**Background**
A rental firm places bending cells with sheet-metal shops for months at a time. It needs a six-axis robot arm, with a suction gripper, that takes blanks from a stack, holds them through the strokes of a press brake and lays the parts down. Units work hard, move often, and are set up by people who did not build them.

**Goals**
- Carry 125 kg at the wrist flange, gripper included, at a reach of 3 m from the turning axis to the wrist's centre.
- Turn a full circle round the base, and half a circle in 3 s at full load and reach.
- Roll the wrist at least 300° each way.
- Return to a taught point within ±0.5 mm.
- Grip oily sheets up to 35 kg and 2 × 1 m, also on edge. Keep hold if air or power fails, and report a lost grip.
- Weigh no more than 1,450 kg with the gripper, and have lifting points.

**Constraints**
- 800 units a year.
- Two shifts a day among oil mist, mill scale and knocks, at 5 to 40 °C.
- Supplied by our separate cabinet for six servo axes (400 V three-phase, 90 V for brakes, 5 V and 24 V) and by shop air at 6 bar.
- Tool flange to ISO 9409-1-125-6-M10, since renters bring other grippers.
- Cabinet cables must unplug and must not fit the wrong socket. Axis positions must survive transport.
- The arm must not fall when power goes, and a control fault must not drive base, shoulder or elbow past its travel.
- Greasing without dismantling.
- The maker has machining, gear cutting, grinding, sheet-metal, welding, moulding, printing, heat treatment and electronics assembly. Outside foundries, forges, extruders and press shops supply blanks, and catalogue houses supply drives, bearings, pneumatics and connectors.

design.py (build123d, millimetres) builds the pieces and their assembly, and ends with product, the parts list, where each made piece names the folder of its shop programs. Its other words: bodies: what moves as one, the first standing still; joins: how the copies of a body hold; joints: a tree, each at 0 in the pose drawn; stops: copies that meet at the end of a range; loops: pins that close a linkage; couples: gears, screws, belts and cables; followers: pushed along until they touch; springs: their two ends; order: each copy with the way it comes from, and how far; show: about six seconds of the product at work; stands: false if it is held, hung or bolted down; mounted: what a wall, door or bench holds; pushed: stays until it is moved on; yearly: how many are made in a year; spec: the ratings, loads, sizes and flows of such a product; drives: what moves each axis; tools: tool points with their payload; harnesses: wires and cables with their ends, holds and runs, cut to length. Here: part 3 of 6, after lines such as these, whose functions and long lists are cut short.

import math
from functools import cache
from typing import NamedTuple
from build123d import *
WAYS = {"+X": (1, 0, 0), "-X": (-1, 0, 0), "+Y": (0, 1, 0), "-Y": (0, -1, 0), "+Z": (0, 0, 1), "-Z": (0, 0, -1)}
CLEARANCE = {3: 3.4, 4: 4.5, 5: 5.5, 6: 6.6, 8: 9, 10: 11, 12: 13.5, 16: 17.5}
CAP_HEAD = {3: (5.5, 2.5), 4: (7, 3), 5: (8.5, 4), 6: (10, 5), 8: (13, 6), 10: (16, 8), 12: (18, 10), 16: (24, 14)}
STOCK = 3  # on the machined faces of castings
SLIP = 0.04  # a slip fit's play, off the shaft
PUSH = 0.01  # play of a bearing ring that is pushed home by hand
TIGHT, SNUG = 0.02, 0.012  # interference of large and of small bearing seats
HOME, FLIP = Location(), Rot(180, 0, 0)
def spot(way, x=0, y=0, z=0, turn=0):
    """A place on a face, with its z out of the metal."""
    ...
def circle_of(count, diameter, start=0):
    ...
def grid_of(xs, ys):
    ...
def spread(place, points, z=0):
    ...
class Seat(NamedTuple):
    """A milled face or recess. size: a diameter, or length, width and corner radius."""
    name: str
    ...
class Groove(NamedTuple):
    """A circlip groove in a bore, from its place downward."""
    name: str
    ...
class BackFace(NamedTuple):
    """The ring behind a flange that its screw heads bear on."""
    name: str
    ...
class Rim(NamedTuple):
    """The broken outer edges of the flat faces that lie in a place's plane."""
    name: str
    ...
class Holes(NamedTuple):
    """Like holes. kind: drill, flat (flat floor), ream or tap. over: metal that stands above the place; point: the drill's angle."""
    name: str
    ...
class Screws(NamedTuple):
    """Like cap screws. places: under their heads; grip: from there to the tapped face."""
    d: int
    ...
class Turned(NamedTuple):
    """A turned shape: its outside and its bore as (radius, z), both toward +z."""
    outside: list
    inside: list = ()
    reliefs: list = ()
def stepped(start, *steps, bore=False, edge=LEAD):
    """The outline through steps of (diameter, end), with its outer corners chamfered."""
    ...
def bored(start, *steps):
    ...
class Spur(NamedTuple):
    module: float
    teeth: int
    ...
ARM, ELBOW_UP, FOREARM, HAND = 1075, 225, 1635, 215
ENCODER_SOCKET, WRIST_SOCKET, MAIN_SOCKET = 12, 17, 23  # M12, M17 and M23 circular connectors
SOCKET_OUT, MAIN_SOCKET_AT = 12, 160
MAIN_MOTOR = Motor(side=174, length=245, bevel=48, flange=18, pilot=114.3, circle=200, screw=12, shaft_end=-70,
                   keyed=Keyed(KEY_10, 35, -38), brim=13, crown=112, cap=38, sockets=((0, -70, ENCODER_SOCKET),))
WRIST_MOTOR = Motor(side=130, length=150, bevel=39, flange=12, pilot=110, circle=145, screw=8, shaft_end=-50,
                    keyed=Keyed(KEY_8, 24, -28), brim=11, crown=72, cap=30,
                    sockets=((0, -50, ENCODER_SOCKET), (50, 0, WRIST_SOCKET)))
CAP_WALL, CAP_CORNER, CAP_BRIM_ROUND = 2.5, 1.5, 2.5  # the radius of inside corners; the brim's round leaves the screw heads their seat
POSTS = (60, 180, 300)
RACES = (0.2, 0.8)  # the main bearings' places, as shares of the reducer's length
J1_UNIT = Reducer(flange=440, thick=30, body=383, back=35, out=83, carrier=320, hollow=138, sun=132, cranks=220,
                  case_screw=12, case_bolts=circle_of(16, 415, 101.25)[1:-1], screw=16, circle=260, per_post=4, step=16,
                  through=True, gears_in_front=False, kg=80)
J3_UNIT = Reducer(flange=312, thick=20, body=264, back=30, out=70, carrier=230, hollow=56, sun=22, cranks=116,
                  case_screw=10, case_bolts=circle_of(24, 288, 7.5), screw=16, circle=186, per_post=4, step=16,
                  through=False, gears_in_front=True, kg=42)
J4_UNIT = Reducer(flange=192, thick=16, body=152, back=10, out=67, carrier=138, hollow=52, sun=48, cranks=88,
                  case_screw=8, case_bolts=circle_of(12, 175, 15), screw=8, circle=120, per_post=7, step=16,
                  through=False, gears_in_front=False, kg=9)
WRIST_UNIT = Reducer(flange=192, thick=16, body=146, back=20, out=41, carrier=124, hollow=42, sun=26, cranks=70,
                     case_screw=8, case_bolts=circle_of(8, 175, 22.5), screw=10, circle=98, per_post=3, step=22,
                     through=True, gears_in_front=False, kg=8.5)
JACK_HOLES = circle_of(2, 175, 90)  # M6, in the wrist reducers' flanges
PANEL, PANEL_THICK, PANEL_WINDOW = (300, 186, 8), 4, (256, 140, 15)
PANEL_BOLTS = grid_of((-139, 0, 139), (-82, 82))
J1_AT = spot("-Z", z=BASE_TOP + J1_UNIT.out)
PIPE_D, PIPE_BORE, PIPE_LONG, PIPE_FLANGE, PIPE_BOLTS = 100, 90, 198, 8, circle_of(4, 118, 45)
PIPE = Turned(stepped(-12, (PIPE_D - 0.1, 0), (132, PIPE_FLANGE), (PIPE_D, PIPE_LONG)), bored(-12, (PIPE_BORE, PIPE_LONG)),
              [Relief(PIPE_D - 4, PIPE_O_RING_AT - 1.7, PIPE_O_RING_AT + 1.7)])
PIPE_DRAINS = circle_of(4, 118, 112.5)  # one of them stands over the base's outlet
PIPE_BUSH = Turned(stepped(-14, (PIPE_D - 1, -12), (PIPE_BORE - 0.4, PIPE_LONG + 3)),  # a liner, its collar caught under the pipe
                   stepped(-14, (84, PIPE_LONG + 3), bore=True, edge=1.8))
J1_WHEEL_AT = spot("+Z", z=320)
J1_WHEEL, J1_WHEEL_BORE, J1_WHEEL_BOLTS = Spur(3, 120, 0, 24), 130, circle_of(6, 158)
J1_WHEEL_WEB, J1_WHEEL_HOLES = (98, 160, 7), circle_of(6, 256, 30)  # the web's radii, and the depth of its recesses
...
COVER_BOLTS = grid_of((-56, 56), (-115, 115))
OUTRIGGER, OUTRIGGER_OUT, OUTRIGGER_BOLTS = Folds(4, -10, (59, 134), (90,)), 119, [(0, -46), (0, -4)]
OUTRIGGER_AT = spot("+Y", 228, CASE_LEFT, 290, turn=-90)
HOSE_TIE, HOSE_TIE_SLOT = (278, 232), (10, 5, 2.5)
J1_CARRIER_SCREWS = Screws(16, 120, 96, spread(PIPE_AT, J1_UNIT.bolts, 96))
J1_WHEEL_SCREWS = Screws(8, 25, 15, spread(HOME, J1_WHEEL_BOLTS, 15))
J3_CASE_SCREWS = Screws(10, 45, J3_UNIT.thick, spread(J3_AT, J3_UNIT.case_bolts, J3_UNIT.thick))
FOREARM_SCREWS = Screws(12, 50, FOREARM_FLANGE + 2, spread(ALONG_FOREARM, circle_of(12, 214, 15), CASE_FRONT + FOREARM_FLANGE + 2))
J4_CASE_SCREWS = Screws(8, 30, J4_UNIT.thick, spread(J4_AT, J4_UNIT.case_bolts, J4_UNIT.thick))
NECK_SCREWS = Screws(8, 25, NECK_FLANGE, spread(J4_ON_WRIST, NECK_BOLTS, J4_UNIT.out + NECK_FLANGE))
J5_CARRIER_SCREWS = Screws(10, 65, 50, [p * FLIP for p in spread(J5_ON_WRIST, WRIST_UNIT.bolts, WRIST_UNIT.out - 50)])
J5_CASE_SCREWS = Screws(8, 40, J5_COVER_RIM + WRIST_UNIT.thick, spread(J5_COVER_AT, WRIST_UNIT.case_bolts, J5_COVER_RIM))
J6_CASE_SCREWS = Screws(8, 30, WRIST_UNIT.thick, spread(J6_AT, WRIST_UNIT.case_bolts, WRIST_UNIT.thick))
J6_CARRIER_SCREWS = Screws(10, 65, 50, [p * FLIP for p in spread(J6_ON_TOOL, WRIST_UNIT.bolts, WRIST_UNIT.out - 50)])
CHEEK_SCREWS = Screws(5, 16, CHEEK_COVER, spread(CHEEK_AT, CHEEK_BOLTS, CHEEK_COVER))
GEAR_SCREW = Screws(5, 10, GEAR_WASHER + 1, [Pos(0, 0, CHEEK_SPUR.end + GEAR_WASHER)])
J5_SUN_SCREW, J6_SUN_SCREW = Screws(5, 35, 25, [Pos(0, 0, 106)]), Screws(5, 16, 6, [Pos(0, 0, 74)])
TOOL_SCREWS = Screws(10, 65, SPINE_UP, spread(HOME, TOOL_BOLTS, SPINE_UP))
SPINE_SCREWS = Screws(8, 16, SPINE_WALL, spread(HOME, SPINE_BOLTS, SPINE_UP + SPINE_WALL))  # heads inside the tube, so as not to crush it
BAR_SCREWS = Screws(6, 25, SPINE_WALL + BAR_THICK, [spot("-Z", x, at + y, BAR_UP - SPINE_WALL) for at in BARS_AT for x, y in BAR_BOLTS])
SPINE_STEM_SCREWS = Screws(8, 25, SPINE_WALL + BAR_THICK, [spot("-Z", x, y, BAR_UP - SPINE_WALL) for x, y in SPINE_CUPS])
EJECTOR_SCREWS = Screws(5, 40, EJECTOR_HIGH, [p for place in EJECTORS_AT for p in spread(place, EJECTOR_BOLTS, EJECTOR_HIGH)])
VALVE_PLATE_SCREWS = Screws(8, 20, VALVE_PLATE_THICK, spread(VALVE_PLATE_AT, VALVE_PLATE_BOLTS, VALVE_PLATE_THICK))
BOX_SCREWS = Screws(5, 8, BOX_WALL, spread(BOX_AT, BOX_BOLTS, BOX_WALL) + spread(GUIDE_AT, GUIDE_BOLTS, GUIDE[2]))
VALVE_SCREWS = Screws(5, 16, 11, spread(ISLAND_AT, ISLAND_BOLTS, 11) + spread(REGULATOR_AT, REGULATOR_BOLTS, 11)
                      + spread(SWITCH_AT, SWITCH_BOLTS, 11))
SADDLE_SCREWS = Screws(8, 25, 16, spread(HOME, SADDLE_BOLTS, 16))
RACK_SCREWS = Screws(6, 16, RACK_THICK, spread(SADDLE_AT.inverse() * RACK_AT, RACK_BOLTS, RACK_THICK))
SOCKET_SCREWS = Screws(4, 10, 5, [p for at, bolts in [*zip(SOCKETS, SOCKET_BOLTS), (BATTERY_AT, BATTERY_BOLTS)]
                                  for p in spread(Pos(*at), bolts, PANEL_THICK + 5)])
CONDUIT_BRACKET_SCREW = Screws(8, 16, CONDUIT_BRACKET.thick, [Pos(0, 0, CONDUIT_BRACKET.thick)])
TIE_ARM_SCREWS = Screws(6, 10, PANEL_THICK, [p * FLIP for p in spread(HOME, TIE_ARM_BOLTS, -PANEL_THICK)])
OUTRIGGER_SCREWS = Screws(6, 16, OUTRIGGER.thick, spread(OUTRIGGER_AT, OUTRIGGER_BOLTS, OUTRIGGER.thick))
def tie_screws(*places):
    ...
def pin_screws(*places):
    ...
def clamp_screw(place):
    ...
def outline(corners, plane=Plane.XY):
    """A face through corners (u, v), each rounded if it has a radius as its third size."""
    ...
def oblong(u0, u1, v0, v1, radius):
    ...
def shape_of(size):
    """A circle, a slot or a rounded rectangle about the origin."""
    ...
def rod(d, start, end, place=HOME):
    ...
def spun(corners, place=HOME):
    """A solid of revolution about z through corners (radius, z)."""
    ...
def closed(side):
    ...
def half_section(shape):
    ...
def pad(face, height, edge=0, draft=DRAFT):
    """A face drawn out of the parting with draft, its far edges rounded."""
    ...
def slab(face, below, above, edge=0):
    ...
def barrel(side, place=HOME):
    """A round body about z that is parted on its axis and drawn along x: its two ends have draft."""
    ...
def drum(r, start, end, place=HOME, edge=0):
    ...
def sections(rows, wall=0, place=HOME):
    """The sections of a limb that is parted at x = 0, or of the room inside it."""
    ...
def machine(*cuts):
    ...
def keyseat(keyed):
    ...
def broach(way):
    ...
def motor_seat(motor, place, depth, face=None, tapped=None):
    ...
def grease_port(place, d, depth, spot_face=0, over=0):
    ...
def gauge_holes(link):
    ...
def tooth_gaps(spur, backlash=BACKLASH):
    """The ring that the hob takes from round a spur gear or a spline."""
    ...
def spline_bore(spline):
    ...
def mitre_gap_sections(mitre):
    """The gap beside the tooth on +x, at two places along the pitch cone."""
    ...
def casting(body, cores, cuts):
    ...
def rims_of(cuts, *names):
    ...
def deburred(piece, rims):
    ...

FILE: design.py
@cache
def elbow_housing_body():
    motor_face = J3_MOTOR_AT.position.Y
    with BuildPart() as body:
        add(pad(outline(CASE, Plane.YZ.offset(CASE_BACK - STOCK)), CASE_FRONT - CASE_BACK + 2 * STOCK, 12))
        add(drum(ELBOW_BOSS_R, motor_face - 5, J3_FACE + 5, spot("+Y"), 8))
        loft([outline(oblong(*section, 10), Plane.YZ.offset(x)) for x, *section in WEB_ROWS], ruled=True)
        add(pad(outline(WEB_FLARE, Plane.YZ.offset(CASE_BACK + 4)), CASE_FRONT - CASE_BACK - 12))
        extrude(outline(oblong(HAUNCH_RIGHT + 4, 180, 120, HAUNCH_TOP + 1, 8), Plane.YZ.offset(CASE_BACK + 0.5)), -STOCK - 1, mode=Mode.SUBTRACT)  # the blend runs out without a step
        add(Solid.extrude(outline(HAUNCH, Plane.XZ), (0, HEAD_IN, 0)).intersect(Solid.extrude(outline(HAUNCH_PLAN), (0, 0, ELBOW_UP))).solid())
        add(pad(outline([(-110, 100, 8), (100, -70, 8), (120, 100, 8)], Plane.YZ.offset(CASE_BACK - STOCK)), 30, 5))  # gusset
    return body.part


def elbow_housing_cores():
    with BuildPart() as room:
        add(spun(closed([(CASE_MOUTH / 2 - STOCK, CASE_FLOOR + 2), (CASE_MOUTH / 2 - STOCK, CASE_FRONT + STOCK),
                         (CASE_MOUTH / 2 - 5, CASE_FRONT + 40)]), ALONG_FOREARM))
        add(pad(outline(CASE_ROOM, Plane.YZ.offset(CASE_FLOOR + 2)), PINION_ROOM_END - CASE_FLOOR - 2, 6))
        add(pad(outline(oblong(*CASE_POCKET), Plane.YZ.offset(CASE_FLOOR + 2)), CASE_POCKET_LONG, 8))
        for place in WRIST_MOTOR_AT.values():
            add(rod(PINION_ROOM, CASE_BACK - CASE_FLOOR - 12, 10, place))
    pilot, pocket, floor = MAIN_MOTOR.pilot / 2 - STOCK, J3_UNIT.body / 2 - STOCK, J3_FACE - J3_UNIT.back + 1
    return [room.part, barrel([(pilot, 40), (pilot, floor), (pocket, floor, 3), (pocket, J3_FACE + 50)], spot("+Y")),
            rod(STOP_D - 2 * STOCK, STOCK - STOP_SUNK, 20, J3_STOP_AT)]


CASE_MOUTH_AT = ALONG_FOREARM * Pos(0, 0, CASE_FRONT)
ELBOW_HOUSING_CUTS = [
    Seat("forearm face", CASE_MOUTH_AT * Pos(10, 0), (330, 300, 12), over=4), Seat("forearm pilot", CASE_MOUTH_AT, CASE_MOUTH, 10, fit=True),
    Seat("bearing face", ALONG_FOREARM * Pos(0, 0, CASE_FLOOR), 70, over=3),
    Seat("bearing seat", ALONG_FOREARM * Pos(0, 0, CASE_FLOOR), 55, 10, fit=True),
    Seat("bearing relief", ALONG_FOREARM * Pos(0, 0, CASE_FLOOR - 10), 49, 2, over=0), FOREARM_SCREWS.tapped("forearm screws", 38),
    Seat("reducer face", J3_AT, J3_UNIT.flange + 12, over=26), Seat("reducer pilot", J3_AT, J3_UNIT.body, J3_UNIT.back + 2, fit=True),
    J3_CASE_SCREWS.tapped("case screws"),
    Seat("stop face", J3_STOP_AT, BUFFER_D + 2, over=5), Seat("stop socket", J3_STOP_AT, STOP_D, STOP_SUNK, fit=True), gauge_holes("elbow"),
    Holes("clamping holes", [spot("+Y", x, J3_FACE, z) for x, z in WEB_CLAMPS], 9, 64),
    Holes("clamping recesses", spread(J3_AT, MAIN_MOTOR.bolts, -J3_UNIT.back - 2), 19, 5, over=6, point=118),
    Holes("accessory holes", spread(HOME, [(203, -112), (159, -88)], 366), 8, 9, "tap", 2),
    *motor_seat(MAIN_MOTOR, J3_MOTOR_AT, 34, (180, 180, 11), 36),
    Seat("upper motor face", spot("-X", CASE_BACK, 10, 278), (460, 240, 12), over=4), Seat("J6 motor face", WRIST_MOTOR_AT["J6"], (136, 136, 11)),
    *[cut for place in WRIST_MOTOR_AT.values() for cut in motor_seat(WRIST_MOTOR, place, 7)],
    Seat("valve plate face", VALVE_PLATE_AT * Pos((CASE_BACK + CASE_FRONT) / 2, ELBOW_UP), (150, 296, 12), over=6),
    VALVE_PLATE_SCREWS.tapped("valve plate screws"), tie_screws(ELBOW_TIE).tapped("bracket screws"),
    Seat("outrigger face", OUTRIGGER_AT * Pos(20, -14), (72, 100, 11), over=6), OUTRIGGER_SCREWS.tapped("outrigger screws"),
    *grease_port(GREASE_IN["elbow"], 6, 34, 8), *grease_port(GREASE_IN["case"], 6, 40, 5), *grease_port(GREASE_OUT["case"], 10, 34, 4)]


def make_elbow_housing():
    return casting(elbow_housing_body(), elbow_housing_cores(), ELBOW_HOUSING_CUTS)


FOREARM_AXIS = ALONG_FOREARM * Rot(0, 0, 90)


@cache
def forearm_body():
    with BuildPart() as body:
        add(barrel(FOREARM_SKIN, FOREARM_AXIS))
        for x in FOREARM_PADS:
            add(pad(Pos(x, 0, ELBOW_UP) * shape_of((30, 72, 12)), FOREARM_PAD_TOP + 2, 3))
        add([drum(15, -30, 3, GREASE_OUT["forearm"]), *(drum(22, -30, 0.1, at * Rot(0, 0, 90)) for at in GUIDE_EYES)])
        for x, y, z in (at.position for at in FOREARM_CLAMPS):
            add(pad(Pos(x, y, ELBOW_UP) * shape_of((30, 40, 12)), z - ELBOW_UP, 3))
        add(slab(outline(oblong(*FOREARM_SIDE_PAD, 6), Plane.XY.offset(ELBOW_UP)), 20, 32, 3))
    return body.part


def forearm_cores():
    return [barrel(FOREARM_ROOM, FOREARM_AXIS)]


FOREARM_ROOT = spot("-X", CASE_FRONT - 6, 0, ELBOW_UP)
FOREARM_CUTS = [
    Seat("spigot end", FOREARM_ROOT, 256, over=9), Seat("bearing seat", FOREARM_ROOT, 105, 38 + WAVE_SPRING[3], fit=True),
    BackFace("screw face", ALONG_FOREARM * Pos(0, 0, CASE_FRONT + FOREARM_SCREWS.grip), 194, 244, 14), FOREARM_SCREWS.passing("flange screws"),
    Holes("clamping recesses", [place * Pos(0, 0, -FOREARM_SCREWS.grip) * FLIP for place in FOREARM_SCREWS.places], 19, 5, over=12, point=118),
    Holes("clamping holes", spread(FOREARM_ROOT, circle_of(4, 224, 30)), 8, 36, over=9),
    Seat("reducer face", J4_AT, 216, over=9), Seat("reducer pilot", J4_AT, J4_UNIT.body, J4_UNIT.back + 2, fit=True),
    J4_CASE_SCREWS.tapped("case screws"),
    *grease_port(GREASE_OUT["forearm"], 10, 18, 4), *grease_port(GREASE_IN["wrist"], 6, 32, 4),
    Seat("seal plate seat", J4_AT * Pos(0, 0, -J4_UNIT.back - 2), SEAL_PLATE_D, 13, fit=True),
    Holes("clamp screws", FOREARM_CLAMPS, clamp_screw(HOME).d, 22, "tap"), Holes("guide eyes", GUIDE_EYES, GUIDE_EYE_STUD[0], 32, "tap"), gauge_holes("forearm"),
    *[Seat("accessory pad", spot("+Z", x, 0, ELBOW_UP + FOREARM_PAD_TOP), (36, 78, 11), over=3) for x in FOREARM_PADS],
    Holes("accessory holes", spread(HOME, grid_of(FOREARM_PADS, (-20, 20)), ELBOW_UP + FOREARM_PAD_TOP), 8, 12, "tap")]
FOREARM_LAND = ("flange face", CASE_FRONT, CASE_MOUTH - 0.1, 260)
FOREARM_RIMS = [Rim("spigot end", FOREARM_ROOT), Rim("flange face", CASE_MOUTH_AT * FLIP), Rim("reducer face", J4_AT),
                Rim("accessory pad", spot("+Z", z=ELBOW_UP + FOREARM_PAD_TOP))]


def make_forearm():
    name, z, inner, outer = FOREARM_LAND
    with BuildPart() as forearm:
        add(casting(forearm_body(), forearm_cores(), FOREARM_CUTS))
        add(spun([(inner / 2, z), (outer / 2, z), (outer / 2, z - 9), (inner / 2, z - 9)], ALONG_FOREARM), mode=Mode.SUBTRACT)
    return deburred(forearm.part, FOREARM_RIMS)


WRIST_AXIS, PITCH_AXIS = spot("+X", turn=90), spot("+Y", turn=90)


@cache
def wrist_neck_body():
    with BuildPart() as body:
        loft(sections(NECK_ROWS, place=WRIST_AXIS))
        add(drum(NECK_FLANGE_R, NECK_FACE - 9, NECK_FACE + NECK_FLANGE + 4, WRIST_AXIS, 4))
        add(drum(DRUM_R, -40, DRUM_STEP, PITCH_AXIS, 6))
        add(drum(DRUM_BOSS_R, 0, DRUM_LEFT + 4, PITCH_AXIS, 5))
        add(drum(DRUM_FLANGE_R, DRUM_RIGHT - 5, DRUM_FLANGE_END, PITCH_AXIS, 5))
        add(drum(12, -15, 3, NECK_CLAMP * Rot(0, 0, 90)))
        add(pad(NECK_RECESS_AT * Pos(0, 0, 10) * shape_of(NECK_RECESS), -10, 2), mode=Mode.SUBTRACT)
    return body.part


def wrist_neck_cores():
    with BuildPart() as core:
        add(drum(NECK_ROOM / 2, NECK_FACE - 60, 30, WRIST_AXIS))
        add(drum(NECK_ROOM / 2 - 0.5, DRUM_RIGHT - 50, 0, PITCH_AXIS))
    return [core.part]


def bevel_seat(place, deep, bearings, through):
    """The seat of a small bevel gear's bearings, its circlip groove, and the way for the gear's head."""
    bore, wide = SMALL_BEARING[1], CIRCLIP[1] + 0.1
    return [Seat("bearing seat", place, bore, deep, fit=True), Seat("gear way", place * Pos(0, 0, -deep), SMALL_MITRE.way, through, over=0),
            Groove("circlip groove", place * Pos(0, 0, BEVEL_BEARING_WIDE * bearings + wide - deep), CIRCLIP[0], wide, bore)]

WRIST_NECK_CUTS = [
    Seat("flange rim", spot("-X", NECK_FACE - 4), 2 * NECK_FLANGE_R + 10, over=6),
    Seat("J4 carrier pilot", spot("-X", NECK_FACE - 4), J4_UNIT.carrier, 4, fit=True),
    Seat("long gear way", spot("-X", NECK_FACE), LARGE_MITRE.way, -NECK_FACE - 22, fit=True),
    Seat("long bore", spot("-X", NECK_FACE), LARGE_BEARING[1], -NECK_FACE - LARGE_SEAT, fit=True),
    BackFace("screw face", spot("+X", NECK_FACE + NECK_FLANGE), 106, 2 * NECK_FLANGE_R + 2, 6), NECK_SCREWS.passing("flange screws"),
    Seat("right rim", spot("-Y", y=DRUM_RIGHT), 2 * DRUM_FLANGE_R + 10, over=6),
    Seat("J5 carrier pilot", spot("-Y", y=DRUM_RIGHT), WRIST_UNIT.carrier, 4, fit=True),
    Seat("right bearing seat", spot("-Y", y=-J5_CARRIER_FACE), LARGE_BEARING[1], J5_CARRIER_FACE - LARGE_SEAT, fit=True),
    Seat("right gear way", spot("-Y", y=-LARGE_SEAT), LARGE_MITRE.way, LARGE_SEAT - 21, over=0),
    J5_CARRIER_SCREWS.tapped("carrier screws"), gauge_holes("neck"),
    Seat("clamp face", NECK_CLAMP, 34, over=5), clamp_screw(NECK_CLAMP).tapped("clamp screw"),
    Seat("left face", spot("+Y", y=DRUM_LEFT), 2 * DRUM_R + 10, over=5),
    Seat("trunnion seat", spot("+Y", y=DRUM_LEFT), CHEEK_BEARING[0], DRUM_LEFT - SMALL_SEAT, fit=True),
    Seat("left gear way", spot("+Y", y=SMALL_SEAT), SMALL_MITRE.way, 18, over=0)]
WRIST_NECK_RIMS = rims_of(WRIST_NECK_CUTS, "flange rim", "screw face", "right rim")


def make_wrist_neck():
    return deburred(casting(wrist_neck_body(), wrist_neck_cores(), WRIST_NECK_CUTS), WRIST_NECK_RIMS)


@cache
def wrist_fork_body():
    face, ring = J6_AT.position.X, J5_AT.position.Y + WRIST_UNIT.thick
    with BuildPart() as body:
        add(barrel([(30, 96), (FORK_R, face - 21, 4), (FORK_R, face + 5)], WRIST_AXIS))
        add(drum(FORK_R, ring - 5, FORK_RIGHT, PITCH_AXIS))
        loft(sections([(50, -76, 76, ring - 4, FORK_RIGHT - 0.5, 6), (100, -62, 62, -90, FORK_RIGHT - 0.5, 8),
                       (face - 10, -42, 42, -86, -40, 10)], place=WRIST_AXIS * Rot(0, 0, 180)))  # right arm
        add(drum(30, -22, FORK_LEFT + 10, Pos(LAY_X, 0) * PITCH_AXIS, 6))  # nose round the lay shaft
        cheek = CHEEK_AT * Pos(0, 0, 6) * shape_of((LAY_X + 2 * CHEEK_R, 2 * CHEEK_R, CHEEK_R))
        ends = outline([(FORK_LEFT, 0), (FORK_LEFT + 2, -70), (CHEEK_FACE + 2, -70), (CHEEK_FACE + 4, 0), (CHEEK_FACE + 2, 70),
                        (FORK_LEFT + 2, 70)], Plane.YZ.offset(-80))
        add(Solid.extrude(cheek, (0, -60, 0)).intersect(Solid.extrude(ends, (260, 0, 0))).solid())
    return body.part


FORK_RING_AT = spot("-Y", y=J5_AT.position.Y + WRIST_UNIT.thick)
WRIST_FORK_CUTS = [
    Seat("J6 face", J6_AT, 2 * FORK_R + 10, over=6), Seat("J6 pilot", J6_AT, WRIST_UNIT.body, WRIST_UNIT.back + 2, fit=True),
    *bevel_seat(J6_AT * Pos(0, 0, -WRIST_UNIT.back - 2), 44 - FINAL_SEAT, 1, 16), J6_CASE_SCREWS.tapped("J6 case screws"), gauge_holes("fork"),
    Seat("J5 face", FORK_RING_AT, 2 * FORK_R + 2, over=15), Seat("J5 pilot", FORK_RING_AT, WRIST_UNIT.body, 20, fit=True),
    J5_CASE_SCREWS.tapped("J5 case screws", 22),
    Seat("cheek face", CHEEK_AT, (LAY_X + 2 * CHEEK_R + 10, 2 * CHEEK_R + 10, CHEEK_R + 5), over=5),
    Seat("gear room", CHEEK_AT, (LAY_X + 2 * CHEEK_ROOM_R, 2 * CHEEK_ROOM_R, CHEEK_ROOM_R), CHEEK_FACE - CHEEK_FLOOR, over=0),
    Seat("cheek bearing seat", spot("+Y", y=CHEEK_FLOOR), CHEEK_BEARING[1] - SNUG, CHEEK_BEARING[2], fit=True),
    Seat("seal seat", spot("+Y", y=CHEEK_BEARING_AT), CHEEK_SEAL[1], CHEEK_BEARING_AT - CHEEK_SEAL_AT, fit=True),
    Seat("trunnion way", spot("+Y", y=CHEEK_SEAL_AT), CHEEK_SEAL[0] + 4, 5, over=0),
    *bevel_seat(spot("+Y", LAY_X, CHEEK_FLOOR), CHEEK_FLOOR - SMALL_SEAT, 2, 22), CHEEK_SCREWS.tapped("cover screws")]
WRIST_FORK_RIMS = rims_of(WRIST_FORK_CUTS, "J6 face", "cheek face")


def make_wrist_fork():
    return deburred(casting(wrist_fork_body(), [], WRIST_FORK_CUTS), WRIST_FORK_RIMS)


# ---------------------------------------------------------------- Turned pieces


def turned(shape, *cuts):
    with BuildPart() as part:
        revolve(half_section(shape), Axis.Z)
        machine(*cuts)
    return part.part


CABLE_PIPE_CUTS = [Holes("screw holes", [p * FLIP for p in spread(HOME, PIPE_BOLTS)], CLEARANCE[6], PIPE_FLANGE + 1),
                   Holes("drain holes", [p * FLIP for p in spread(HOME, PIPE_DRAINS)], 8, PIPE_FLANGE + 1)]
PIN_CUTS = [pin_screws(HOME).sunk("screw heads", PIN_HEAD - 4, 11), pin_screws(HOME).passing("screw holes")]
END_CAP_CUTS = [Holes("screw heads", spread(HOME, END_CAP_BOLTS, 4), 11, 0, "flat", END_CAP_THICK - 4),
                Holes("screw holes", spread(HOME, END_CAP_BOLTS, 4), CLEARANCE[6], 5)]
TOOL_FLANGE_CUTS = [TOOL_SCREWS.tapped("tool screws", FLANGE_THICK + 4), J6_CARRIER_SCREWS.tapped("carrier screws", FLANGE_THICK + 4),
                    Holes("dowel hole", [Pos(*TOOL_DOWEL)], 10, 10, "ream"), Holes("way for the sun screw", [SUN_SCREW_WAY], 16, 16, "tap"),
                    *grease_port(GREASE_OUT["flange"], 8, 32), Holes("drain", [J6_ON_TOOL * Pos(*CARRIER_DRAIN, WRIST_UNIT.out) * FLIP], 5, 8),
                    gauge_holes("flange")]


def pin_greasing(way, *bearings):
    """From a nipple in the head to the side of each bearing that carries no load."""
    outlets = [spot(way, WAYS[way][0] * PIN_D / 2, 0, z) for z in bearings]
    return [*grease_port(Pos(0, 0, PIN_HEAD), 6, PIN_HEAD - min(bearings)), Holes("grease holes", outlets, 3, PIN_D / 2, over=0.2)]


TRUNNION_GREASING, CRANK_GREASING = pin_greasing("+X", -42), pin_greasing("-X", -37, -56)


def make_cable_pipe():
    return turned(PIPE, *CABLE_PIPE_CUTS)


def make_pipe_bush():
    return turned(PIPE_BUSH)


def make_seal_plate():
    return turned(SEAL_PLATE)


def make_trunnion_pin():
    return turned(TRUNNION_PIN, *PIN_CUTS, *TRUNNION_GREASING)


def make_crank_pin():
    return turned(CRANK_PIN, *PIN_CUTS, *CRANK_GREASING)


def make_balancer_end_cap():
    return turned(END_CAP, *END_CAP_CUTS)


def make_balancer_rod():
    return turned(ROD)


def make_spring_disc():
    return turned(SPRING_DISC)


def make_rod_bush():
    return turned(BUSH)


def make_stop_post():
    return turned(STOP_POST)


SPACER_AT = LARGE_SEAT + 2 * BEVEL_BEARING_WIDE
END_ROOM = 0.15  # behind spacer and thrust ring, so that the carriers seat on the neck; each bevel is shimmed pushed back, as its teeth push it in work
SPACER_LONG = -NECK_FACE - SPACER_AT - END_ROOM
SPACER = Turned(stepped(0, (61.8, SPACER_LONG)), bored(0, (55, SPACER_LONG)))
# The J5 carrier holds the driven bevel's bearing through this ring, by the outer ring alone
THRUST_RING_AT = LARGE_SEAT + BEVEL_BEARING_WIDE
THRUST_RING_LONG = J5_CARRIER_FACE - THRUST_RING_AT - END_ROOM
THRUST_RING = Turned(stepped(0, (61.8, THRUST_RING_LONG), edge=0.3), stepped(0, (56, THRUST_RING_LONG), bore=True, edge=0.3))
J5_COVER_CUTS = [Holes("screw holes", [p * FLIP for p in spread(HOME, WRIST_UNIT.case_bolts)], CLEARANCE[8], J5_COVER_RIM + 1),
                 Holes("grease port", [GREASE_OUT["cover"]], 10, 14, "tap")]


def make_bearing_spacer():
    return turned(SPACER)


def make_thrust_ring():
    return turned(THRUST_RING)


def make_j5_trunnion():
    return turned(J5_TRUNNION)


def make_j5_cover():
    return turned(J5_COVER, *J5_COVER_CUTS)


def make_tool_flange():
    return turned(TOOL_FLANGE, *TOOL_FLANGE_CUTS)


CUP_STEM_CUTS = [Seat("port flat", STEM_PORT_AT, (30, 20, 6), over=STEM_FLAT + 0.5), Holes("hose port", [STEM_PORT_AT], 10, 8, "tap"),
                 Holes("air way", [Pos(0, 0, STEM_HIGH)], 8.5, STEM_HIGH - STEM_PORT + 2), Holes("cup thread", [Pos(0, 0, STEM_HIGH)], 10, 13, "tap"),
                 Holes("foot thread", [FLIP], 8, 13, "tap")]
STEM_SPACER = Turned(stepped(0, (STEM_D, BAR_THICK)), bored(0, (CLEARANCE[8], BAR_THICK)))


def make_cup_stem():
    return turned(STEM, *CUP_STEM_CUTS)


def make_stem_spacer():
    return turned(STEM_SPACER)


def ring(bore, outside, wide):
    with BuildPart() as part:
        with BuildSketch():
            Circle(outside / 2)
            Circle(bore / 2, mode=Mode.SUBTRACT)
        extrude(amount=wide)
    return part.part


def coil(outside, wire, coils):
    return ring(outside - 2 * wire, outside, SPRING_FITTED)


def make_outer_spring():
    return coil(*OUTER_SPRING)


def make_inner_spring():
    return coil(*INNER_SPRING)


def make_core_spring():
    return coil(*CORE_SPRING)


# ---------------------------------------------------------------- Gears and drive shafts


def spur_gear(gear):
    with BuildPart() as part:
        revolve(half_section(gear.blank), Axis.Z)
        extrude(tooth_gaps(gear.spur), gear.spur.end - gear.spur.start, mode=Mode.SUBTRACT)
        broach(gear.keyway)
    return part.part


def bevel_gear(gear, *cuts):
    gap = Solid.make_loft([face.outer_wire() for face in mitre_gap_sections(gear.mitre)], ruled=True)
    with BuildPart() as part:
        revolve(half_section(gear.blank), Axis.Z)
        with PolarLocations(0, gear.mitre.teeth):
            add(gap, mode=Mode.SUBTRACT)
        if isinstance(gear.drive, Spur):
            extrude(tooth_gaps(gear.drive, 0), gear.drive.end - gear.drive.start, mode=Mode.SUBTRACT)
        else:
            machine(keyseat(gear.drive), *cuts)
    return part.part


J1_WHEEL_TOP = Pos(0, 0, J1_WHEEL.end)
J1_WHEEL_CUTS = [*(Seat("bore", place, J1_WHEEL_BORE, J1_WHEEL.end / 2 + 1, fit=True) for place in (FLIP, J1_WHEEL_TOP)),
                 Holes("grease holes", spread(J1_WHEEL_TOP, J1_WHEEL_HOLES), 9, J1_WHEEL.end),
                 J1_WHEEL_SCREWS.sunk("screw heads", 9), J1_WHEEL_SCREWS.passing("screw holes")]


def j1_wheel_forging():
    (hub, rim, deep), bore, tip, thick = J1_WHEEL_WEB, J1_WHEEL_BORE / 2, J1_WHEEL.tip / 2, J1_WHEEL.end
    face = [(bore - 2, -2, 3), (hub, -2, 3), (hub + 2, deep, 5), (rim - 2, deep, 5), (rim, -2, 3), (tip + 2, -2, 3)]
    return spun([(bore - 4, thick / 2), *face, (tip + 3.5, thick / 2), *((r, thick - z, corner) for r, z, corner in face[::-1])])


def make_j1_wheel():
    with BuildPart() as wheel:
        add(j1_wheel_forging())
        extrude(shape_of(J1_WHEEL.tip), J1_WHEEL.end, mode=Mode.INTERSECT)
        machine(*J1_WHEEL_CUTS)
        extrude(tooth_gaps(J1_WHEEL), J1_WHEEL.end, mode=Mode.SUBTRACT)
    return wheel.part


def make_j1_pinion():
    return spur_gear(J1_PINION)


def make_j4_pinion():
    return spur_gear(WRIST_PINIONS["J4"])


def make_j5_pinion():
    return spur_gear(WRIST_PINIONS["J5"])


def make_j6_pinion():
    return spur_gear(WRIST_PINIONS["J6"])


def make_j4_wheel():
    return spur_gear(WRIST_WHEELS["J4"])


def make_j5_wheel():
    return spur_gear(WRIST_WHEELS["J5"])


def make_j6_wheel():
    return spur_gear(WRIST_WHEELS["J6"])


def make_cheek_gear():
    return spur_gear(CHEEK_GEAR)


def make_j5_driving_bevel():
    return bevel_gear(J5_DRIVER)


def make_j5_driven_bevel():
    return bevel_gear(J5_DRIVEN, J5_SUN_SCREW.tapped("end thread"))


def make_j6_driving_bevel():
    return bevel_gear(J6_DRIVER)


def make_j6_driven_bevel():
    return bevel_gear(J6_DRIVEN, J6_SUN_SCREW.tapped("end thread"))


def make_cross_bevel():
    return bevel_gear(CROSS_BEVEL, GEAR_SCREW.tapped("end thread"))


def drive_tube(axis):
    d, bore, start, end = TUBES[axis]
    seat, seat_end = TUBE_SEATS[axis]
    with BuildPart() as tube:
        extrude(Pos(0, 0, start) * shape_of(seat + SHRINK_FIT), seat_end - start)
        extrude(Pos(0, 0, seat_end) * shape_of(d - TUBE_PLAY[axis]), end - seat_end)
        if bore:
            extrude(Pos(0, 0, start) * shape_of(bore), end - start, mode=Mode.SUBTRACT)
        machine(keyseat(TUBE_KEYS[axis]))
    return tube.part


def sleeve_blank(axis):
    """A socket for the shaft, a neck, and a bore whose mouth is chamfered to the spline's whole depth."""
    (outside, neck, bore), (d, *_, floor), spline = SLEEVES[axis], TUBES[axis], SPLINES[axis]
    start, mouth = floor - SLEEVE_SOCKET, 2 * spline.module + 0.2
    inside = stepped(start, (d + SLIP, floor), (neck, spline.start), (bore, spline.end), bore=True, edge=0.3)[:-2]
    return Turned(stepped(start, (outside, spline.end), edge=0.3), [*inside, (bore / 2, spline.end - mouth), (bore / 2 + mouth, spline.end)])


def spline_sleeve(axis):
    spline = SPLINES[axis]
    with BuildPart() as part:
        revolve(half_section(sleeve_blank(axis)), Axis.Z)
        extrude(Pos(0, 0, spline.start) * Face(spline_bore(spline)), spline.end - spline.start, mode=Mode.SUBTRACT)
    return part.part


def make_j4_sleeve():
    return spline_sleeve("J4")


def make_j5_sleeve():
    return spline_sleeve("J5")


def make_j6_sleeve():
    return spline_sleeve("J6")


def make_j4_shaft():
    return drive_tube("J4")


def make_j5_shaft():
    return drive_tube("J5")


def make_j6_shaft():
    return drive_tube("J6")


# ---------------------------------------------------------------- Milled, sawn and sheet pieces


def plate(face, thick, *cuts):
    with BuildPart() as part:
        extrude(face, thick)
        machine(*cuts)
    return part.part


def through(name, points, d, thick):
    return Holes(name, spread(HOME, points, thick), d, thick + 1)


EYE = [(-EYE_NECK, -25, 3), (EYE_R, -41, EYE_R - 1), (EYE_R, 41, EYE_R - 1), (-EYE_NECK, 25, 3)]
EYE_AT = Plane((-EYE_THICK / 2, 0, 0), (0, 0, 1), (1, 0, 0)).location
ROD_EYE_CUTS = [Seat("bearing seat", Pos(0, 0, EYE_THICK), PIN_BEARING, EYE_THICK, fit=True),
                Holes("thread run-out", [spot("-X", -EYE_NECK, 0, EYE_THICK / 2)], ROD_THREAD + 1, 7, "flat"),
                Holes("rod thread", [spot("-X", -EYE_NECK, 0, EYE_THICK / 2)], ROD_THREAD, 40, "tap")]


def make_rod_eye():
    return plate(outline(EYE), EYE_THICK, *ROD_EYE_CUTS)


GRIPPER_PLATE_CUTS = [Holes("flange screws", TOOL_SCREWS.places, CLEARANCE[10], PLATE_THICK + 1), SPINE_SCREWS.tapped("spine screws", 18),
                      EJECTOR_SCREWS.tapped("ejector screws", 17),
                      Holes("dowel hole", [Pos(*TOOL_DOWEL, SPINE_UP)], 10, PLATE_THICK + 1, "ream")]
SPINE_CUTS = [through("plate and stem screws", SPINE_BOLTS + SPINE_CUPS, CLEARANCE[8], SPINE),
              through("crossbar screws", [(x, at + y) for at in BARS_AT for x, y in BAR_BOLTS], CLEARANCE[6], SPINE),
              *(Holes("ways for screw heads", [Pos(0, 0, -SPINE_UP) * p * Pos(0, 0, SPINE - SPINE_WALL) for p in screws.places],
                      CAP_HEAD[screws.d][0] + 1, SPINE_WALL + 6) for screws in (SPINE_SCREWS, BAR_SCREWS, SPINE_STEM_SCREWS))]
CROSSBAR_CUTS = [through("spine screws", BAR_BOLTS, CLEARANCE[6], BAR_THICK),
                 through("stem screws", [(-CUP_OUT, 0), (CUP_OUT, 0)], CLEARANCE[8], BAR_THICK),
                 Holes("end screws", spread(HOME, BACKING_BOLTS, BAR_THICK), 6, BAR_THICK + 2, "tap")]
BACKING_BAR_CUTS = [Holes("spine screws", spread(HOME, BAR_BOLTS, BACKING_THICK), 6, BACKING_THICK + 2, "tap"),
                    through("end screws", BACKING_BOLTS, CLEARANCE[6], BACKING_THICK)]
SADDLE_CUTS = [SADDLE_SCREWS.sunk("screw heads", SADDLE_HIGH - 16), SADDLE_SCREWS.passing("screw holes"), RACK_SCREWS.tapped("rack screws")]


def make_gripper_plate():
    return plate(PLATE_AT * shape_of(PLATE), PLATE_THICK, *GRIPPER_PLATE_CUTS)


def make_spine():
    with BuildPart() as spine:
        with BuildSketch(Plane.XZ):
            with Locations((0, SPINE / 2)):
                RectangleRounded(SPINE, SPINE, 2)
                Rectangle(SPINE - 2 * SPINE_WALL, SPINE - 2 * SPINE_WALL, mode=Mode.SUBTRACT)
        extrude(amount=SPINE_LONG / 2, both=True)
        machine(*SPINE_CUTS)
    return spine.part


def make_crossbar():
    return plate(Face.make_rect(*BAR), BAR_THICK, *CROSSBAR_CUTS)


def make_backing_bar():
    return plate(Face.make_rect(*BACKING), BACKING_THICK, *BACKING_BAR_CUTS)


def make_saddle():
    return plate(Face.make_rect(*SADDLE), SADDLE_HIGH, *SADDLE_CUTS)


HOSE_GUIDE_CUTS = [through("screw holes", GUIDE_BOLTS, CLEARANCE[5], GUIDE[2])]


def make_hose_guide():
    foot, high, wall = GUIDE
    section = outline([(0, 0), (0, high), (wall, high), (wall, wall), (foot, wall), (foot, 0)], Plane.XZ)
    with BuildPart() as guide:
        extrude(section, GUIDE_LONG / 2, both=True)
        machine(*HOSE_GUIDE_CUTS)
    return guide.part


def pierced(face, *openings):
    """A flat blank with openings, each a size and its points."""
    with BuildSketch() as blank:
        add(face)
        for size, points in openings:
            add([Pos(*point) * shape_of(size) for point in points], mode=Mode.SUBTRACT)
    return blank.face()


def connector_panel_blank():
    return pierced(shape_of(PANEL), (CLEARANCE[6], PANEL_BOLTS), *((size, [at]) for size, at in zip(SOCKET_CUTOUTS, SOCKETS)),
                   ((77, 77, 6), [BATTERY_AT]), (14.5, [AIR_INLET]), (8.5, [EARTH_STUD]),
                   (CLEARANCE[6], [(TIE_ARM_AT.position.X, x) for x, y in TIE_ARM_BOLTS]))


CONNECTOR_PANEL_CUTS = [SOCKET_SCREWS.tapped("socket screws")]


def make_connector_panel():
    return plate(connector_panel_blank(), PANEL_THICK, *CONNECTOR_PANEL_CUTS)


def valve_plate_blank():
    return pierced(outline(VALVE_PLATE), (CLEARANCE[8], VALVE_PLATE_BOLTS), (HOSE_TIE_SLOT, [(HOSE_TIE[0], HOSE_TIE[1] + y) for y in (-6, 6)]))


VALVE_PLATE_CUTS = [BOX_SCREWS.tapped("box and guide screws", 8), VALVE_SCREWS.tapped("valve screws", 8)]
VALVE_PLATE_RIMS = [Rim("front", Pos(0, 0, VALVE_PLATE_THICK)), Rim("back", FLIP)]


def make_valve_plate():
    return deburred(plate(valve_plate_blank(), VALVE_PLATE_THICK, *VALVE_PLATE_CUTS), VALVE_PLATE_RIMS)


def coupling_rack_blank():
    return pierced(outline(RACK), (CLEARANCE[6], RACK_BOLTS), (14.5, COUPLINGS))


def make_coupling_rack():
    return plate(coupling_rack_blank(), RACK_THICK)


def cheek_cover_blank():
    return pierced(shape_of((LAY_X + 2 * CHEEK_R, 2 * CHEEK_R, CHEEK_R)), (CLEARANCE[5], CHEEK_BOLTS))


CHEEK_COVER_CUTS = [*grease_port(CHEEK_AT.inverse() * GREASE_IN["cheek"], 6, CHEEK_COVER + 2),
                    clamp_screw(CHEEK_AT.inverse() * CHEEK_CLAMP).tapped("clamp screw")]


def make_cheek_cover():
    return plate(cheek_cover_blank(), CHEEK_COVER, *CHEEK_COVER_CUTS)


def stop_lever_blank():
    """Laid over, it bears on the pocket's wall with a flat."""
    swing = math.radians(LEVER_SWING)
    side = [(24, -24, 20), *(((LEVER_POCKET / 2 - up * math.sin(swing)) / math.cos(swing), up) for up in (70, 98)), (8, LEVER_LONG, 5)]
    return outline(side + [(-across, *rest) for across, *rest in side[::-1]])


STOP_LEVER_CUTS = [Holes("pivot", [Pos(0, 0, LEVER_THICK)], LEVER_BOLT[0], LEVER_THICK + 1, "ream")]


def make_stop_lever():
    return plate(stop_lever_blank(), LEVER_THICK, *STOP_LEVER_CUTS)


def folded(blank, folds, *cuts):
    t, place, start = folds.thick, HOME, folds.start
    between = lambda x0, x1: blank.intersect(Pos((x0 + x1) / 2, 0) * Face.make_rect(x1 - x0, 1000)).face()
    with BuildPart() as part:
        for k, turn in enumerate(folds.turns):
            x, centre = folds.bend(k), 2 * t if turn > 0 else -t
            add(place * Solid.extrude(between(start, x), (0, 0, t)))
            zone = between(x, x + folds.allowance(k)).bounding_box()
            section = outline([(zone.min.Y, 0), (zone.max.Y, 0), (zone.max.Y, t), (zone.min.Y, t)], Plane.YZ.offset(x))
            add(place * Solid.revolve(section, abs(turn), Axis((x, 0, centre), (0, -turn, 0))))
            start = x + folds.allowance(k)
            place = place * Pos(x, 0, centre) * Rot(0, -turn, 0) * Pos(-start, 0, -centre)
        add(place * Solid.extrude(between(start, folds.end), (0, 0, t)))
        machine(*cuts)
    return part.part


def tie_notches(x):
    return NOTCH, [(x, side * (NECK + NOTCH[1]) / 2) for side in (-1, 1)]


def strip(folds, wide):
    return outline(oblong(folds.start, folds.end, -wide / 2, wide / 2, 3))

def tie_bracket_blank():
    riser = TIE.start + TIE.legs[0] - TIE.thick
    return pierced(strip(TIE, TIE_WIDE), (CLEARANCE[6], TIE_BOLTS), tie_notches(TIE.flat(2, TIE_OUT - riser)))


def make_tie_bracket():
    return folded(tie_bracket_blank(), TIE)


def tie_arm_blank():
    return pierced(strip(TIE_ARM, TIE_ARM_WIDE), tie_notches(TIE_ARM.flat(1, TIE_ARM_OUT)))


TIE_ARM_CUTS = [TIE_ARM_SCREWS.tapped("panel screws", 9)]


def make_tie_arm():
    return folded(tie_arm_blank(), TIE_ARM, *TIE_ARM_CUTS)


def conduit_bracket_blank():
    return strip(CONDUIT_BRACKET, CONDUIT_BRACKET_WIDE)


CONDUIT_BRACKET_CUTS = [CONDUIT_BRACKET_SCREW.passing("neck screw"), clamp_screw(CONDUIT_SEAT).tapped("clamp screw", 9)]


def make_conduit_bracket():
    return folded(conduit_bracket_blank(), CONDUIT_BRACKET, *CONDUIT_BRACKET_CUTS)


def cable_cover_blank():
    x0, x1, half, tip = COVER.start, COVER.end, COVER_LONG / 2, COVER_TONGUE + 14
    middle = (x0 + x1) / 2
    face = outline([(x0, -half, 5), (x1, -half, 5), (x1, half, 5), (middle + 24, half, 5), (middle + 16, tip, 4), (middle - 16, tip, 4),
                    (middle - 24, half, 5), (x0, half, 5)])
    return pierced(face, (CLEARANCE[6] + 0.4, [(x if x < 0 else x + x0 + x1, y) for x, y in COVER_BOLTS]),
                   ((NOTCH[1], NOTCH[0], NOTCH[2]), [(middle + y, x) for x, y in tie_notches(COVER_TONGUE)[1]]))


def make_cable_cover():
    return folded(cable_cover_blank(), COVER)


def cable_outrigger_blank():
    x0, x1, root = OUTRIGGER.start, OUTRIGGER.end, OUTRIGGER.flat(1, 24)
    face = outline([(x0, -58, 4), (root, -58, 10), (x1 - 30, -18, 10), (x1, -18, 3), (x1, 18, 3), (x0, 18, 4)])
    return pierced(face, (CLEARANCE[6], OUTRIGGER_BOLTS), tie_notches(OUTRIGGER.flat(1, OUTRIGGER_OUT)))


def make_cable_outrigger():
    return folded(cable_outrigger_blank(), OUTRIGGER)


def make_valve_board():
    return plate(pierced(shape_of(BOARD), (3.2, BOARD_BOLTS)), BOARD_THICK)


# ---------------------------------------------------------------- Moulded encoder caps


def octagon(side, bevel, z=0, radius=3):
    a, b = side / 2, side / 2 - bevel
    return outline([(x, y, radius) for x, y in ((a, -b), (a, b), (b, a), (-b, a), (-a, b), (-a, -b), (-b, -a), (b, -a))], Plane.XY.offset(z))


def cap_form(motor, wall=0):
    """The cap's outside, or with its wall the room inside: an eight-sided brim under a raised crown."""
    side, bevel, crown, radius = motor.side - 2 - 2 * wall, motor.bevel - 0.6 * wall, motor.crown - 2 * wall, 6 - wall
    with BuildPart() as form:
        loft([octagon(side, bevel, 0, radius), octagon(side - 2, bevel - 0.6, motor.brim - wall, radius)])
        loft([octagon(crown, 0.29 * crown, motor.brim - wall, radius), octagon(crown - 14, 0.29 * (crown - 14), motor.cap - wall, radius)])
        brim = lambda: form.faces().filter_by(Plane.XY).sort_by(Axis.Z)[1]
        fillet(form.faces().sort_by(Axis.Z)[-1].edges(), CAP_CORNER + CAP_WALL - wall)
        fillet(brim().inner_wires()[0].edges(), CAP_CORNER + wall)
        fillet(brim().outer_wire().edges(), CAP_CORNER if wall else CAP_BRIM_ROUND)
    return form.part


def encoder_cap(motor):
    with BuildPart() as cap:
        add(cap_form(motor))
        add(cap_form(motor, CAP_WALL), mode=Mode.SUBTRACT)
        for place in spread(HOME, motor.cap_bolts):
            add(spun(closed([(4, 0), (4.3, motor.brim - 1)]), place))
            add(spun(closed([(2.4, 0), (2.25, motor.brim)]), place), mode=Mode.SUBTRACT)
        for x, y, d in motor.sockets:
            add(spun(closed([(d / 2 + 0.6, 0), (d / 2 + 0.3, motor.brim)]), Pos(x, y)), mode=Mode.SUBTRACT)
    return cap.part


def make_main_encoder_cap():
    return encoder_cap(MAIN_MOTOR)


def make_wrist_encoder_cap():
    return encoder_cap(WRIST_MOTOR)


# ---------------------------------------------------------------- Bought servomotors


def motor_layout(motor):
    """Bore, outside, start and end of the stator, the brake and the two bearings."""
    d, room, brake = motor.keyed.d, motor.side - 34, motor.length - 12 - motor.side // 6
    return {"stator": (round(0.6 * room), room, 22, brake - 22), "brake": (d + 1, room, brake, motor.length - 12),
            "front": (d, 2 * d, 2, 16), "rear": (d, 2 * d, brake - 16, brake - 2)}


def power_socket(motor):
    if motor is MAIN_MOTOR:
        return spot("-Y", 0, -motor.side / 2 - SOCKET_OUT, MAIN_SOCKET_AT)
    return Pos(*motor.sockets[1][:2], motor.length + motor.brim + SOCKET_OUT)


def encoder_socket(motor):
    return Pos(*motor.sockets[0][:2], motor.length + motor.brim + SOCKET_OUT)


def make_motor_case(motor):
    layout, front, rear = motor_layout(motor), motor.flange + 14, motor.length - motor.side // 3
    with BuildPart() as case:
        extrude(octagon(motor.side, 8), motor.flange)
        extrude(octagon(motor.side, motor.bevel), front)
        extrude(octagon(motor.side - 3, motor.bevel - 1), rear)
        extrude(octagon(motor.side, motor.bevel, rear), motor.length - rear)
        add(spun(closed(stepped(-5, (motor.pilot - SLIP, 1)))))
        for x, y, d in motor.sockets:
            add(rod(d, motor.length, motor.length + motor.brim + SOCKET_OUT, Pos(x, y)))
        if motor is MAIN_MOTOR:
            add(rod(MAIN_SOCKET, -SOCKET_OUT - 3, 0, power_socket(motor)))
        add([rod(outside, start, end) for bore, outside, start, end in layout.values()], mode=Mode.SUBTRACT)
        add(rod(motor.keyed.d + 1, -5, motor.length), mode=Mode.SUBTRACT)
        add(o_ring_groove(MOTOR_O_RING[motor.side]), mode=Mode.SUBTRACT)
        machine(Holes("flange holes", spread(HOME, motor.bolts, motor.flange), CLEARANCE[motor.screw], motor.flange, "flat"),
                Holes("cap threads", spread(HOME, motor.cap_bolts, motor.length), 4, 10, "flat"))
    return case.part


def make_motor_part(motor, which):
    bore, outside, start, end = motor_layout(motor)[which]
    return ring(bore, outside, end - start)


def in_motor(motor, *parts):
    return [Pos(0, 0, motor_layout(motor)[which][2]) for which in parts]


def make_motor_rotor(motor):
    bore, outside, start, end = motor_layout(motor)["stator"]
    d = motor.keyed.d
    shaft = Turned(stepped(motor.shaft_end, (d, start + 4), (bore - 2, end - 4), (d, motor.length - 1), (10, motor.length + 12)))
    return turned(shaft, keyseat(motor.keyed), Holes("end thread", [spot("-Z", z=motor.shaft_end)], 8, 24, "flat"))


def make_encoder(motor):
    return turned(Turned(stepped(0, (motor.crown - 24, motor.cap - 7), edge=2)), Holes("hub", [FLIP], 10.1, 13, "flat"))


def make_angled_plug(thread):
    """A circular plug with a right-angle shell: on its socket's mouth, the cable leaving toward +x."""
    d, rise, reach = PLUGS[thread]
    with BuildPart() as plug:
        revolve(half_section(Turned(stepped(-9, (d, 6), (d - 3, rise + d / 2), edge=1.2))), Axis.Z)
        add(spun(closed(stepped(0, (d - 4, reach - 10), (d - 1, reach), edge=1.2)), spot("+X", z=rise)))
        add(rod(thread, -9, 0), mode=Mode.SUBTRACT)
    return plug.part


PLUGS = {ENCODER_SOCKET: (16, 18, 28), WRIST_SOCKET: (21, 26, 36), MAIN_SOCKET: (30, 32, 46)}  # across, rise, reach

# ---------------------------------------------------------------- Bought reducers; discs and cranks ride with the carrier

RING_PINS, DISC_SPAN, DISC_GAP = 40, (0.3, 0.62), 1
MOTOR_O_RING = {174: (120, 3), 130: (114, 3)}


def reducer_o_ring(unit):
    return unit.body + 3, 2.5


def o_ring_groove(size):
    bore, cord = size
    return ring(bore - 0.2 * cord, bore + 2.6 * cord, 0.8 * cord)


def in_groove(size):
    return Pos(0, 0, 0.4 * size[1]) * Torus((size[0] + size[1]) / 2, size[1] / 2)


def race_places(unit):
    return [Pos(0, 0, unit.level(share)) for share in RACES]


def make_main_bearing(unit, play=0):
    """The envelope of one row of rollers, whose races are ground into the case and the carrier."""
    r, half = unit.carrier / 2, unit.race / 2 + play
    return spun([(r - half, 0), (r, -half), (r + half, 0), (r, half)])


def raceways(unit):
    return [place * make_main_bearing(unit, SLIP) for place in race_places(unit)]


def make_reducer_case(unit):
    low, high, pin = *map(unit.level, DISC_SPAN), round(unit.carrier / 45, 1)
    shape = Turned(stepped(-unit.back, (unit.body - SLIP, 0), (unit.flange, unit.thick), (unit.body - SLIP, unit.out - 5)),
                   stepped(-unit.back, (unit.carrier + 0.2, low), (unit.carrier + 1.6 * pin, high), (unit.carrier + 0.2, unit.out - 5), bore=True, edge=0.3))
    hole = unit.case_screw if unit is J1_UNIT else CLEARANCE[unit.case_screw]
    races = raceways(unit)
    with BuildPart() as case:
        revolve(half_section(shape), Axis.Z)
        add(races, mode=Mode.SUBTRACT)
        add([rod(pin, low, high, place) for place in spread(HOME, circle_of(RING_PINS, unit.carrier + pin + 0.4, 4.5))])
        add(o_ring_groove(reducer_o_ring(unit)), mode=Mode.SUBTRACT)
        machine(Holes("flange holes", spread(HOME, unit.case_bolts, unit.thick), hole, unit.thick, "flat"))
        if unit is WRIST_UNIT:
            machine(Holes("jacking threads", spread(HOME, JACK_HOLES, unit.thick), 6, 14, "flat"))
    return case.part


def carrier_posts(unit, play=0):
    middle, half = unit.circle / 2 if unit.through else 0.36 * unit.carrier, min(30, unit.step * (unit.per_post - 1) / 2)
    with BuildSketch() as posts:
        for post in POSTS:
            SlotArc(Edge.make_circle(middle, start_angle=post - half, end_angle=post + half), 1.5 * unit.screw + play)
    return posts.sketch


def crank_places(unit):
    return spread(HOME, circle_of(3, unit.cranks))


def make_reducer_carrier(unit):
    (low, high), races = map(unit.level, DISC_SPAN), raceways(unit)
    with BuildPart() as carrier:
        revolve(half_section(Turned(stepped(-unit.back, (unit.carrier - SLIP, low)), bored(-unit.back, (unit.hollow, low)))), Axis.Z)
        extrude(Pos(0, 0, low) * carrier_posts(unit), high - low)
        revolve(half_section(Turned(stepped(high, (unit.carrier - SLIP, unit.out)), bored(high, (unit.hollow, unit.out)))), Axis.Z)
        add(races, mode=Mode.SUBTRACT)
        add([rod(unit.carrier // 11, -unit.back, unit.out, place) for place in crank_places(unit)], mode=Mode.SUBTRACT)
        add([rod(unit.cranks - unit.sun + 2, *unit.gear_span, place) for place in crank_places(unit)], mode=Mode.SUBTRACT)
        face = spread(HOME, unit.bolts, unit.out)
        if unit.through:
            grip = (J1_CARRIER_SCREWS if unit is J1_UNIT else J5_CARRIER_SCREWS).grip
            screws = Screws(unit.screw, 0, grip, [p * Pos(0, 0, -grip) * FLIP for p in face])
            machine(screws.passing("screw holes"), screws.sunk("screw heads", 30))
        else:
            machine(Holes("threads", face, unit.screw, 2.2 * unit.screw, "flat"))
        if unit is J1_UNIT:
            add(rod(BEARINGS["6824"][1], -unit.back, J1_AT.position.Z - J1_FOOT_BEARING_UP), mode=Mode.SUBTRACT)
        if unit is J4_UNIT:
            add(rod(unit.hollow + 3, unit.out - 3, unit.out), mode=Mode.SUBTRACT)  # for the input gear's retaining ring
        if unit is WRIST_UNIT:
            add(rod(5, high, unit.out, Pos(*CARRIER_DRAIN)), mode=Mode.SUBTRACT)
    return carrier.part


def make_cycloid_disc(unit):
    low, high = map(unit.level, DISC_SPAN)
    windows = carrier_posts(unit, 2)
    with BuildPart() as disc:
        with BuildSketch():
            Circle(unit.carrier / 2 - 0.1)
            with PolarLocations(0.515 * unit.carrier, RING_PINS - 1):
                Circle(0.03 * unit.carrier, mode=Mode.SUBTRACT)
            with PolarLocations(unit.cranks / 2, 3):
                Circle(unit.carrier // 7 / 2, mode=Mode.SUBTRACT)
            Circle(unit.hollow / 2, mode=Mode.SUBTRACT)
            add(windows, mode=Mode.SUBTRACT)
        extrude(amount=(high - low - DISC_GAP) / 2)
    return disc.part


def disc_places(unit):
    low, high = map(unit.level, DISC_SPAN)
    return [Pos(0, 0, low), Pos(0, 0, (low + high + DISC_GAP) / 2)]


def make_crankshaft(unit):
    (low, high), (start, end) = map(unit.level, DISC_SPAN), unit.gear_span
    with BuildPart() as crank:
        add(rod(unit.carrier // 11, 1 - unit.back, unit.out - 1))
        add(rod(unit.carrier // 7, low, high))
        add(rod(unit.cranks - unit.sun - 0.6, start + 1, end - 1))
    return crank.part


def make_j1_centre_gear():
    foot = J1_FOOT_BEARING_UP - J1_WHEEL_AT.position.Z
    shape = Turned(stepped(foot, (120 + TIGHT, foot + 16), (J1_UNIT.sun, -10), (180, 0), (J1_WHEEL_BORE - SLIP, 24), (127, 30), (120 + TIGHT, 46)),
                   bored(foot, (PIPE_D + 6, 46)))
    return turned(shape, Holes("threads", spread(HOME, J1_WHEEL_BOLTS), 8, 10, "flat"))


INPUT_BOLT_AT = {"J2": -150, "J3": -120}


def sleeve(shape, keyway):
    with BuildPart() as part:
        revolve(half_section(shape), Axis.Z)
        broach(keyway)
    return part.part


def make_main_input_gear(unit, bolt):
    shape = Turned(stepped(bolt - 8, (unit.sun, -82), (50, -10)),
                   bored(bolt - 8, (15, bolt), (CLEARANCE[8], MAIN_MOTOR.shaft_end), (MAIN_MOTOR.keyed.d, -10)))
    return sleeve(shape, J1_PINION.keyway)


def make_j4_input_gear():
    start, end, face = SPLINES["J4"].start, SPLINES["J4"].end + 4, FOREARM_END + J4_UNIT.out
    nose = INNER_SEAL_AT + INNER_SEAL[2] + 1
    shape = Turned(stepped(start, (SPLINES["J4"].tip, end), (SHAFT_SEAL[0] - PUSH, FOREARM_END - J4_UNIT.back - 0.3), (J4_UNIT.sun, face - 2.7),
                           (J4_UNIT.hollow + 2.6, face - 0.5), (J4_UNIT.hollow - 0.4, nose), edge=0.3),
                   bored(start, (INNER_SEAL[0] + 1, INNER_SEAL_AT), (INNER_SEAL[1], nose)))
    with BuildPart() as gear:
        revolve(half_section(shape), Axis.Z)
        extrude(tooth_gaps(SPLINES["J4"], 0), end - start, mode=Mode.SUBTRACT)
    return gear.part


def wrist_input_gear(gear, screw, start, *steps):
    tail, end = gear.blank.outside[-1][1] + 1, steps[-1][1]
    shape = Turned(stepped(start, *steps), bored(start, (15, tail), (CLEARANCE[5], screw.places[0].position.Z), (10, end)))
    return sleeve(shape, gear.drive.way(start, tail))


def make_j5_input_gear():
    return wrist_input_gear(J5_DRIVEN, J5_SUN_SCREW, 53, (24.6, J5_JOURNAL), (25 + SNUG, J5_JOURNAL + 9), (29, 106), (WRIST_UNIT.sun, 112))
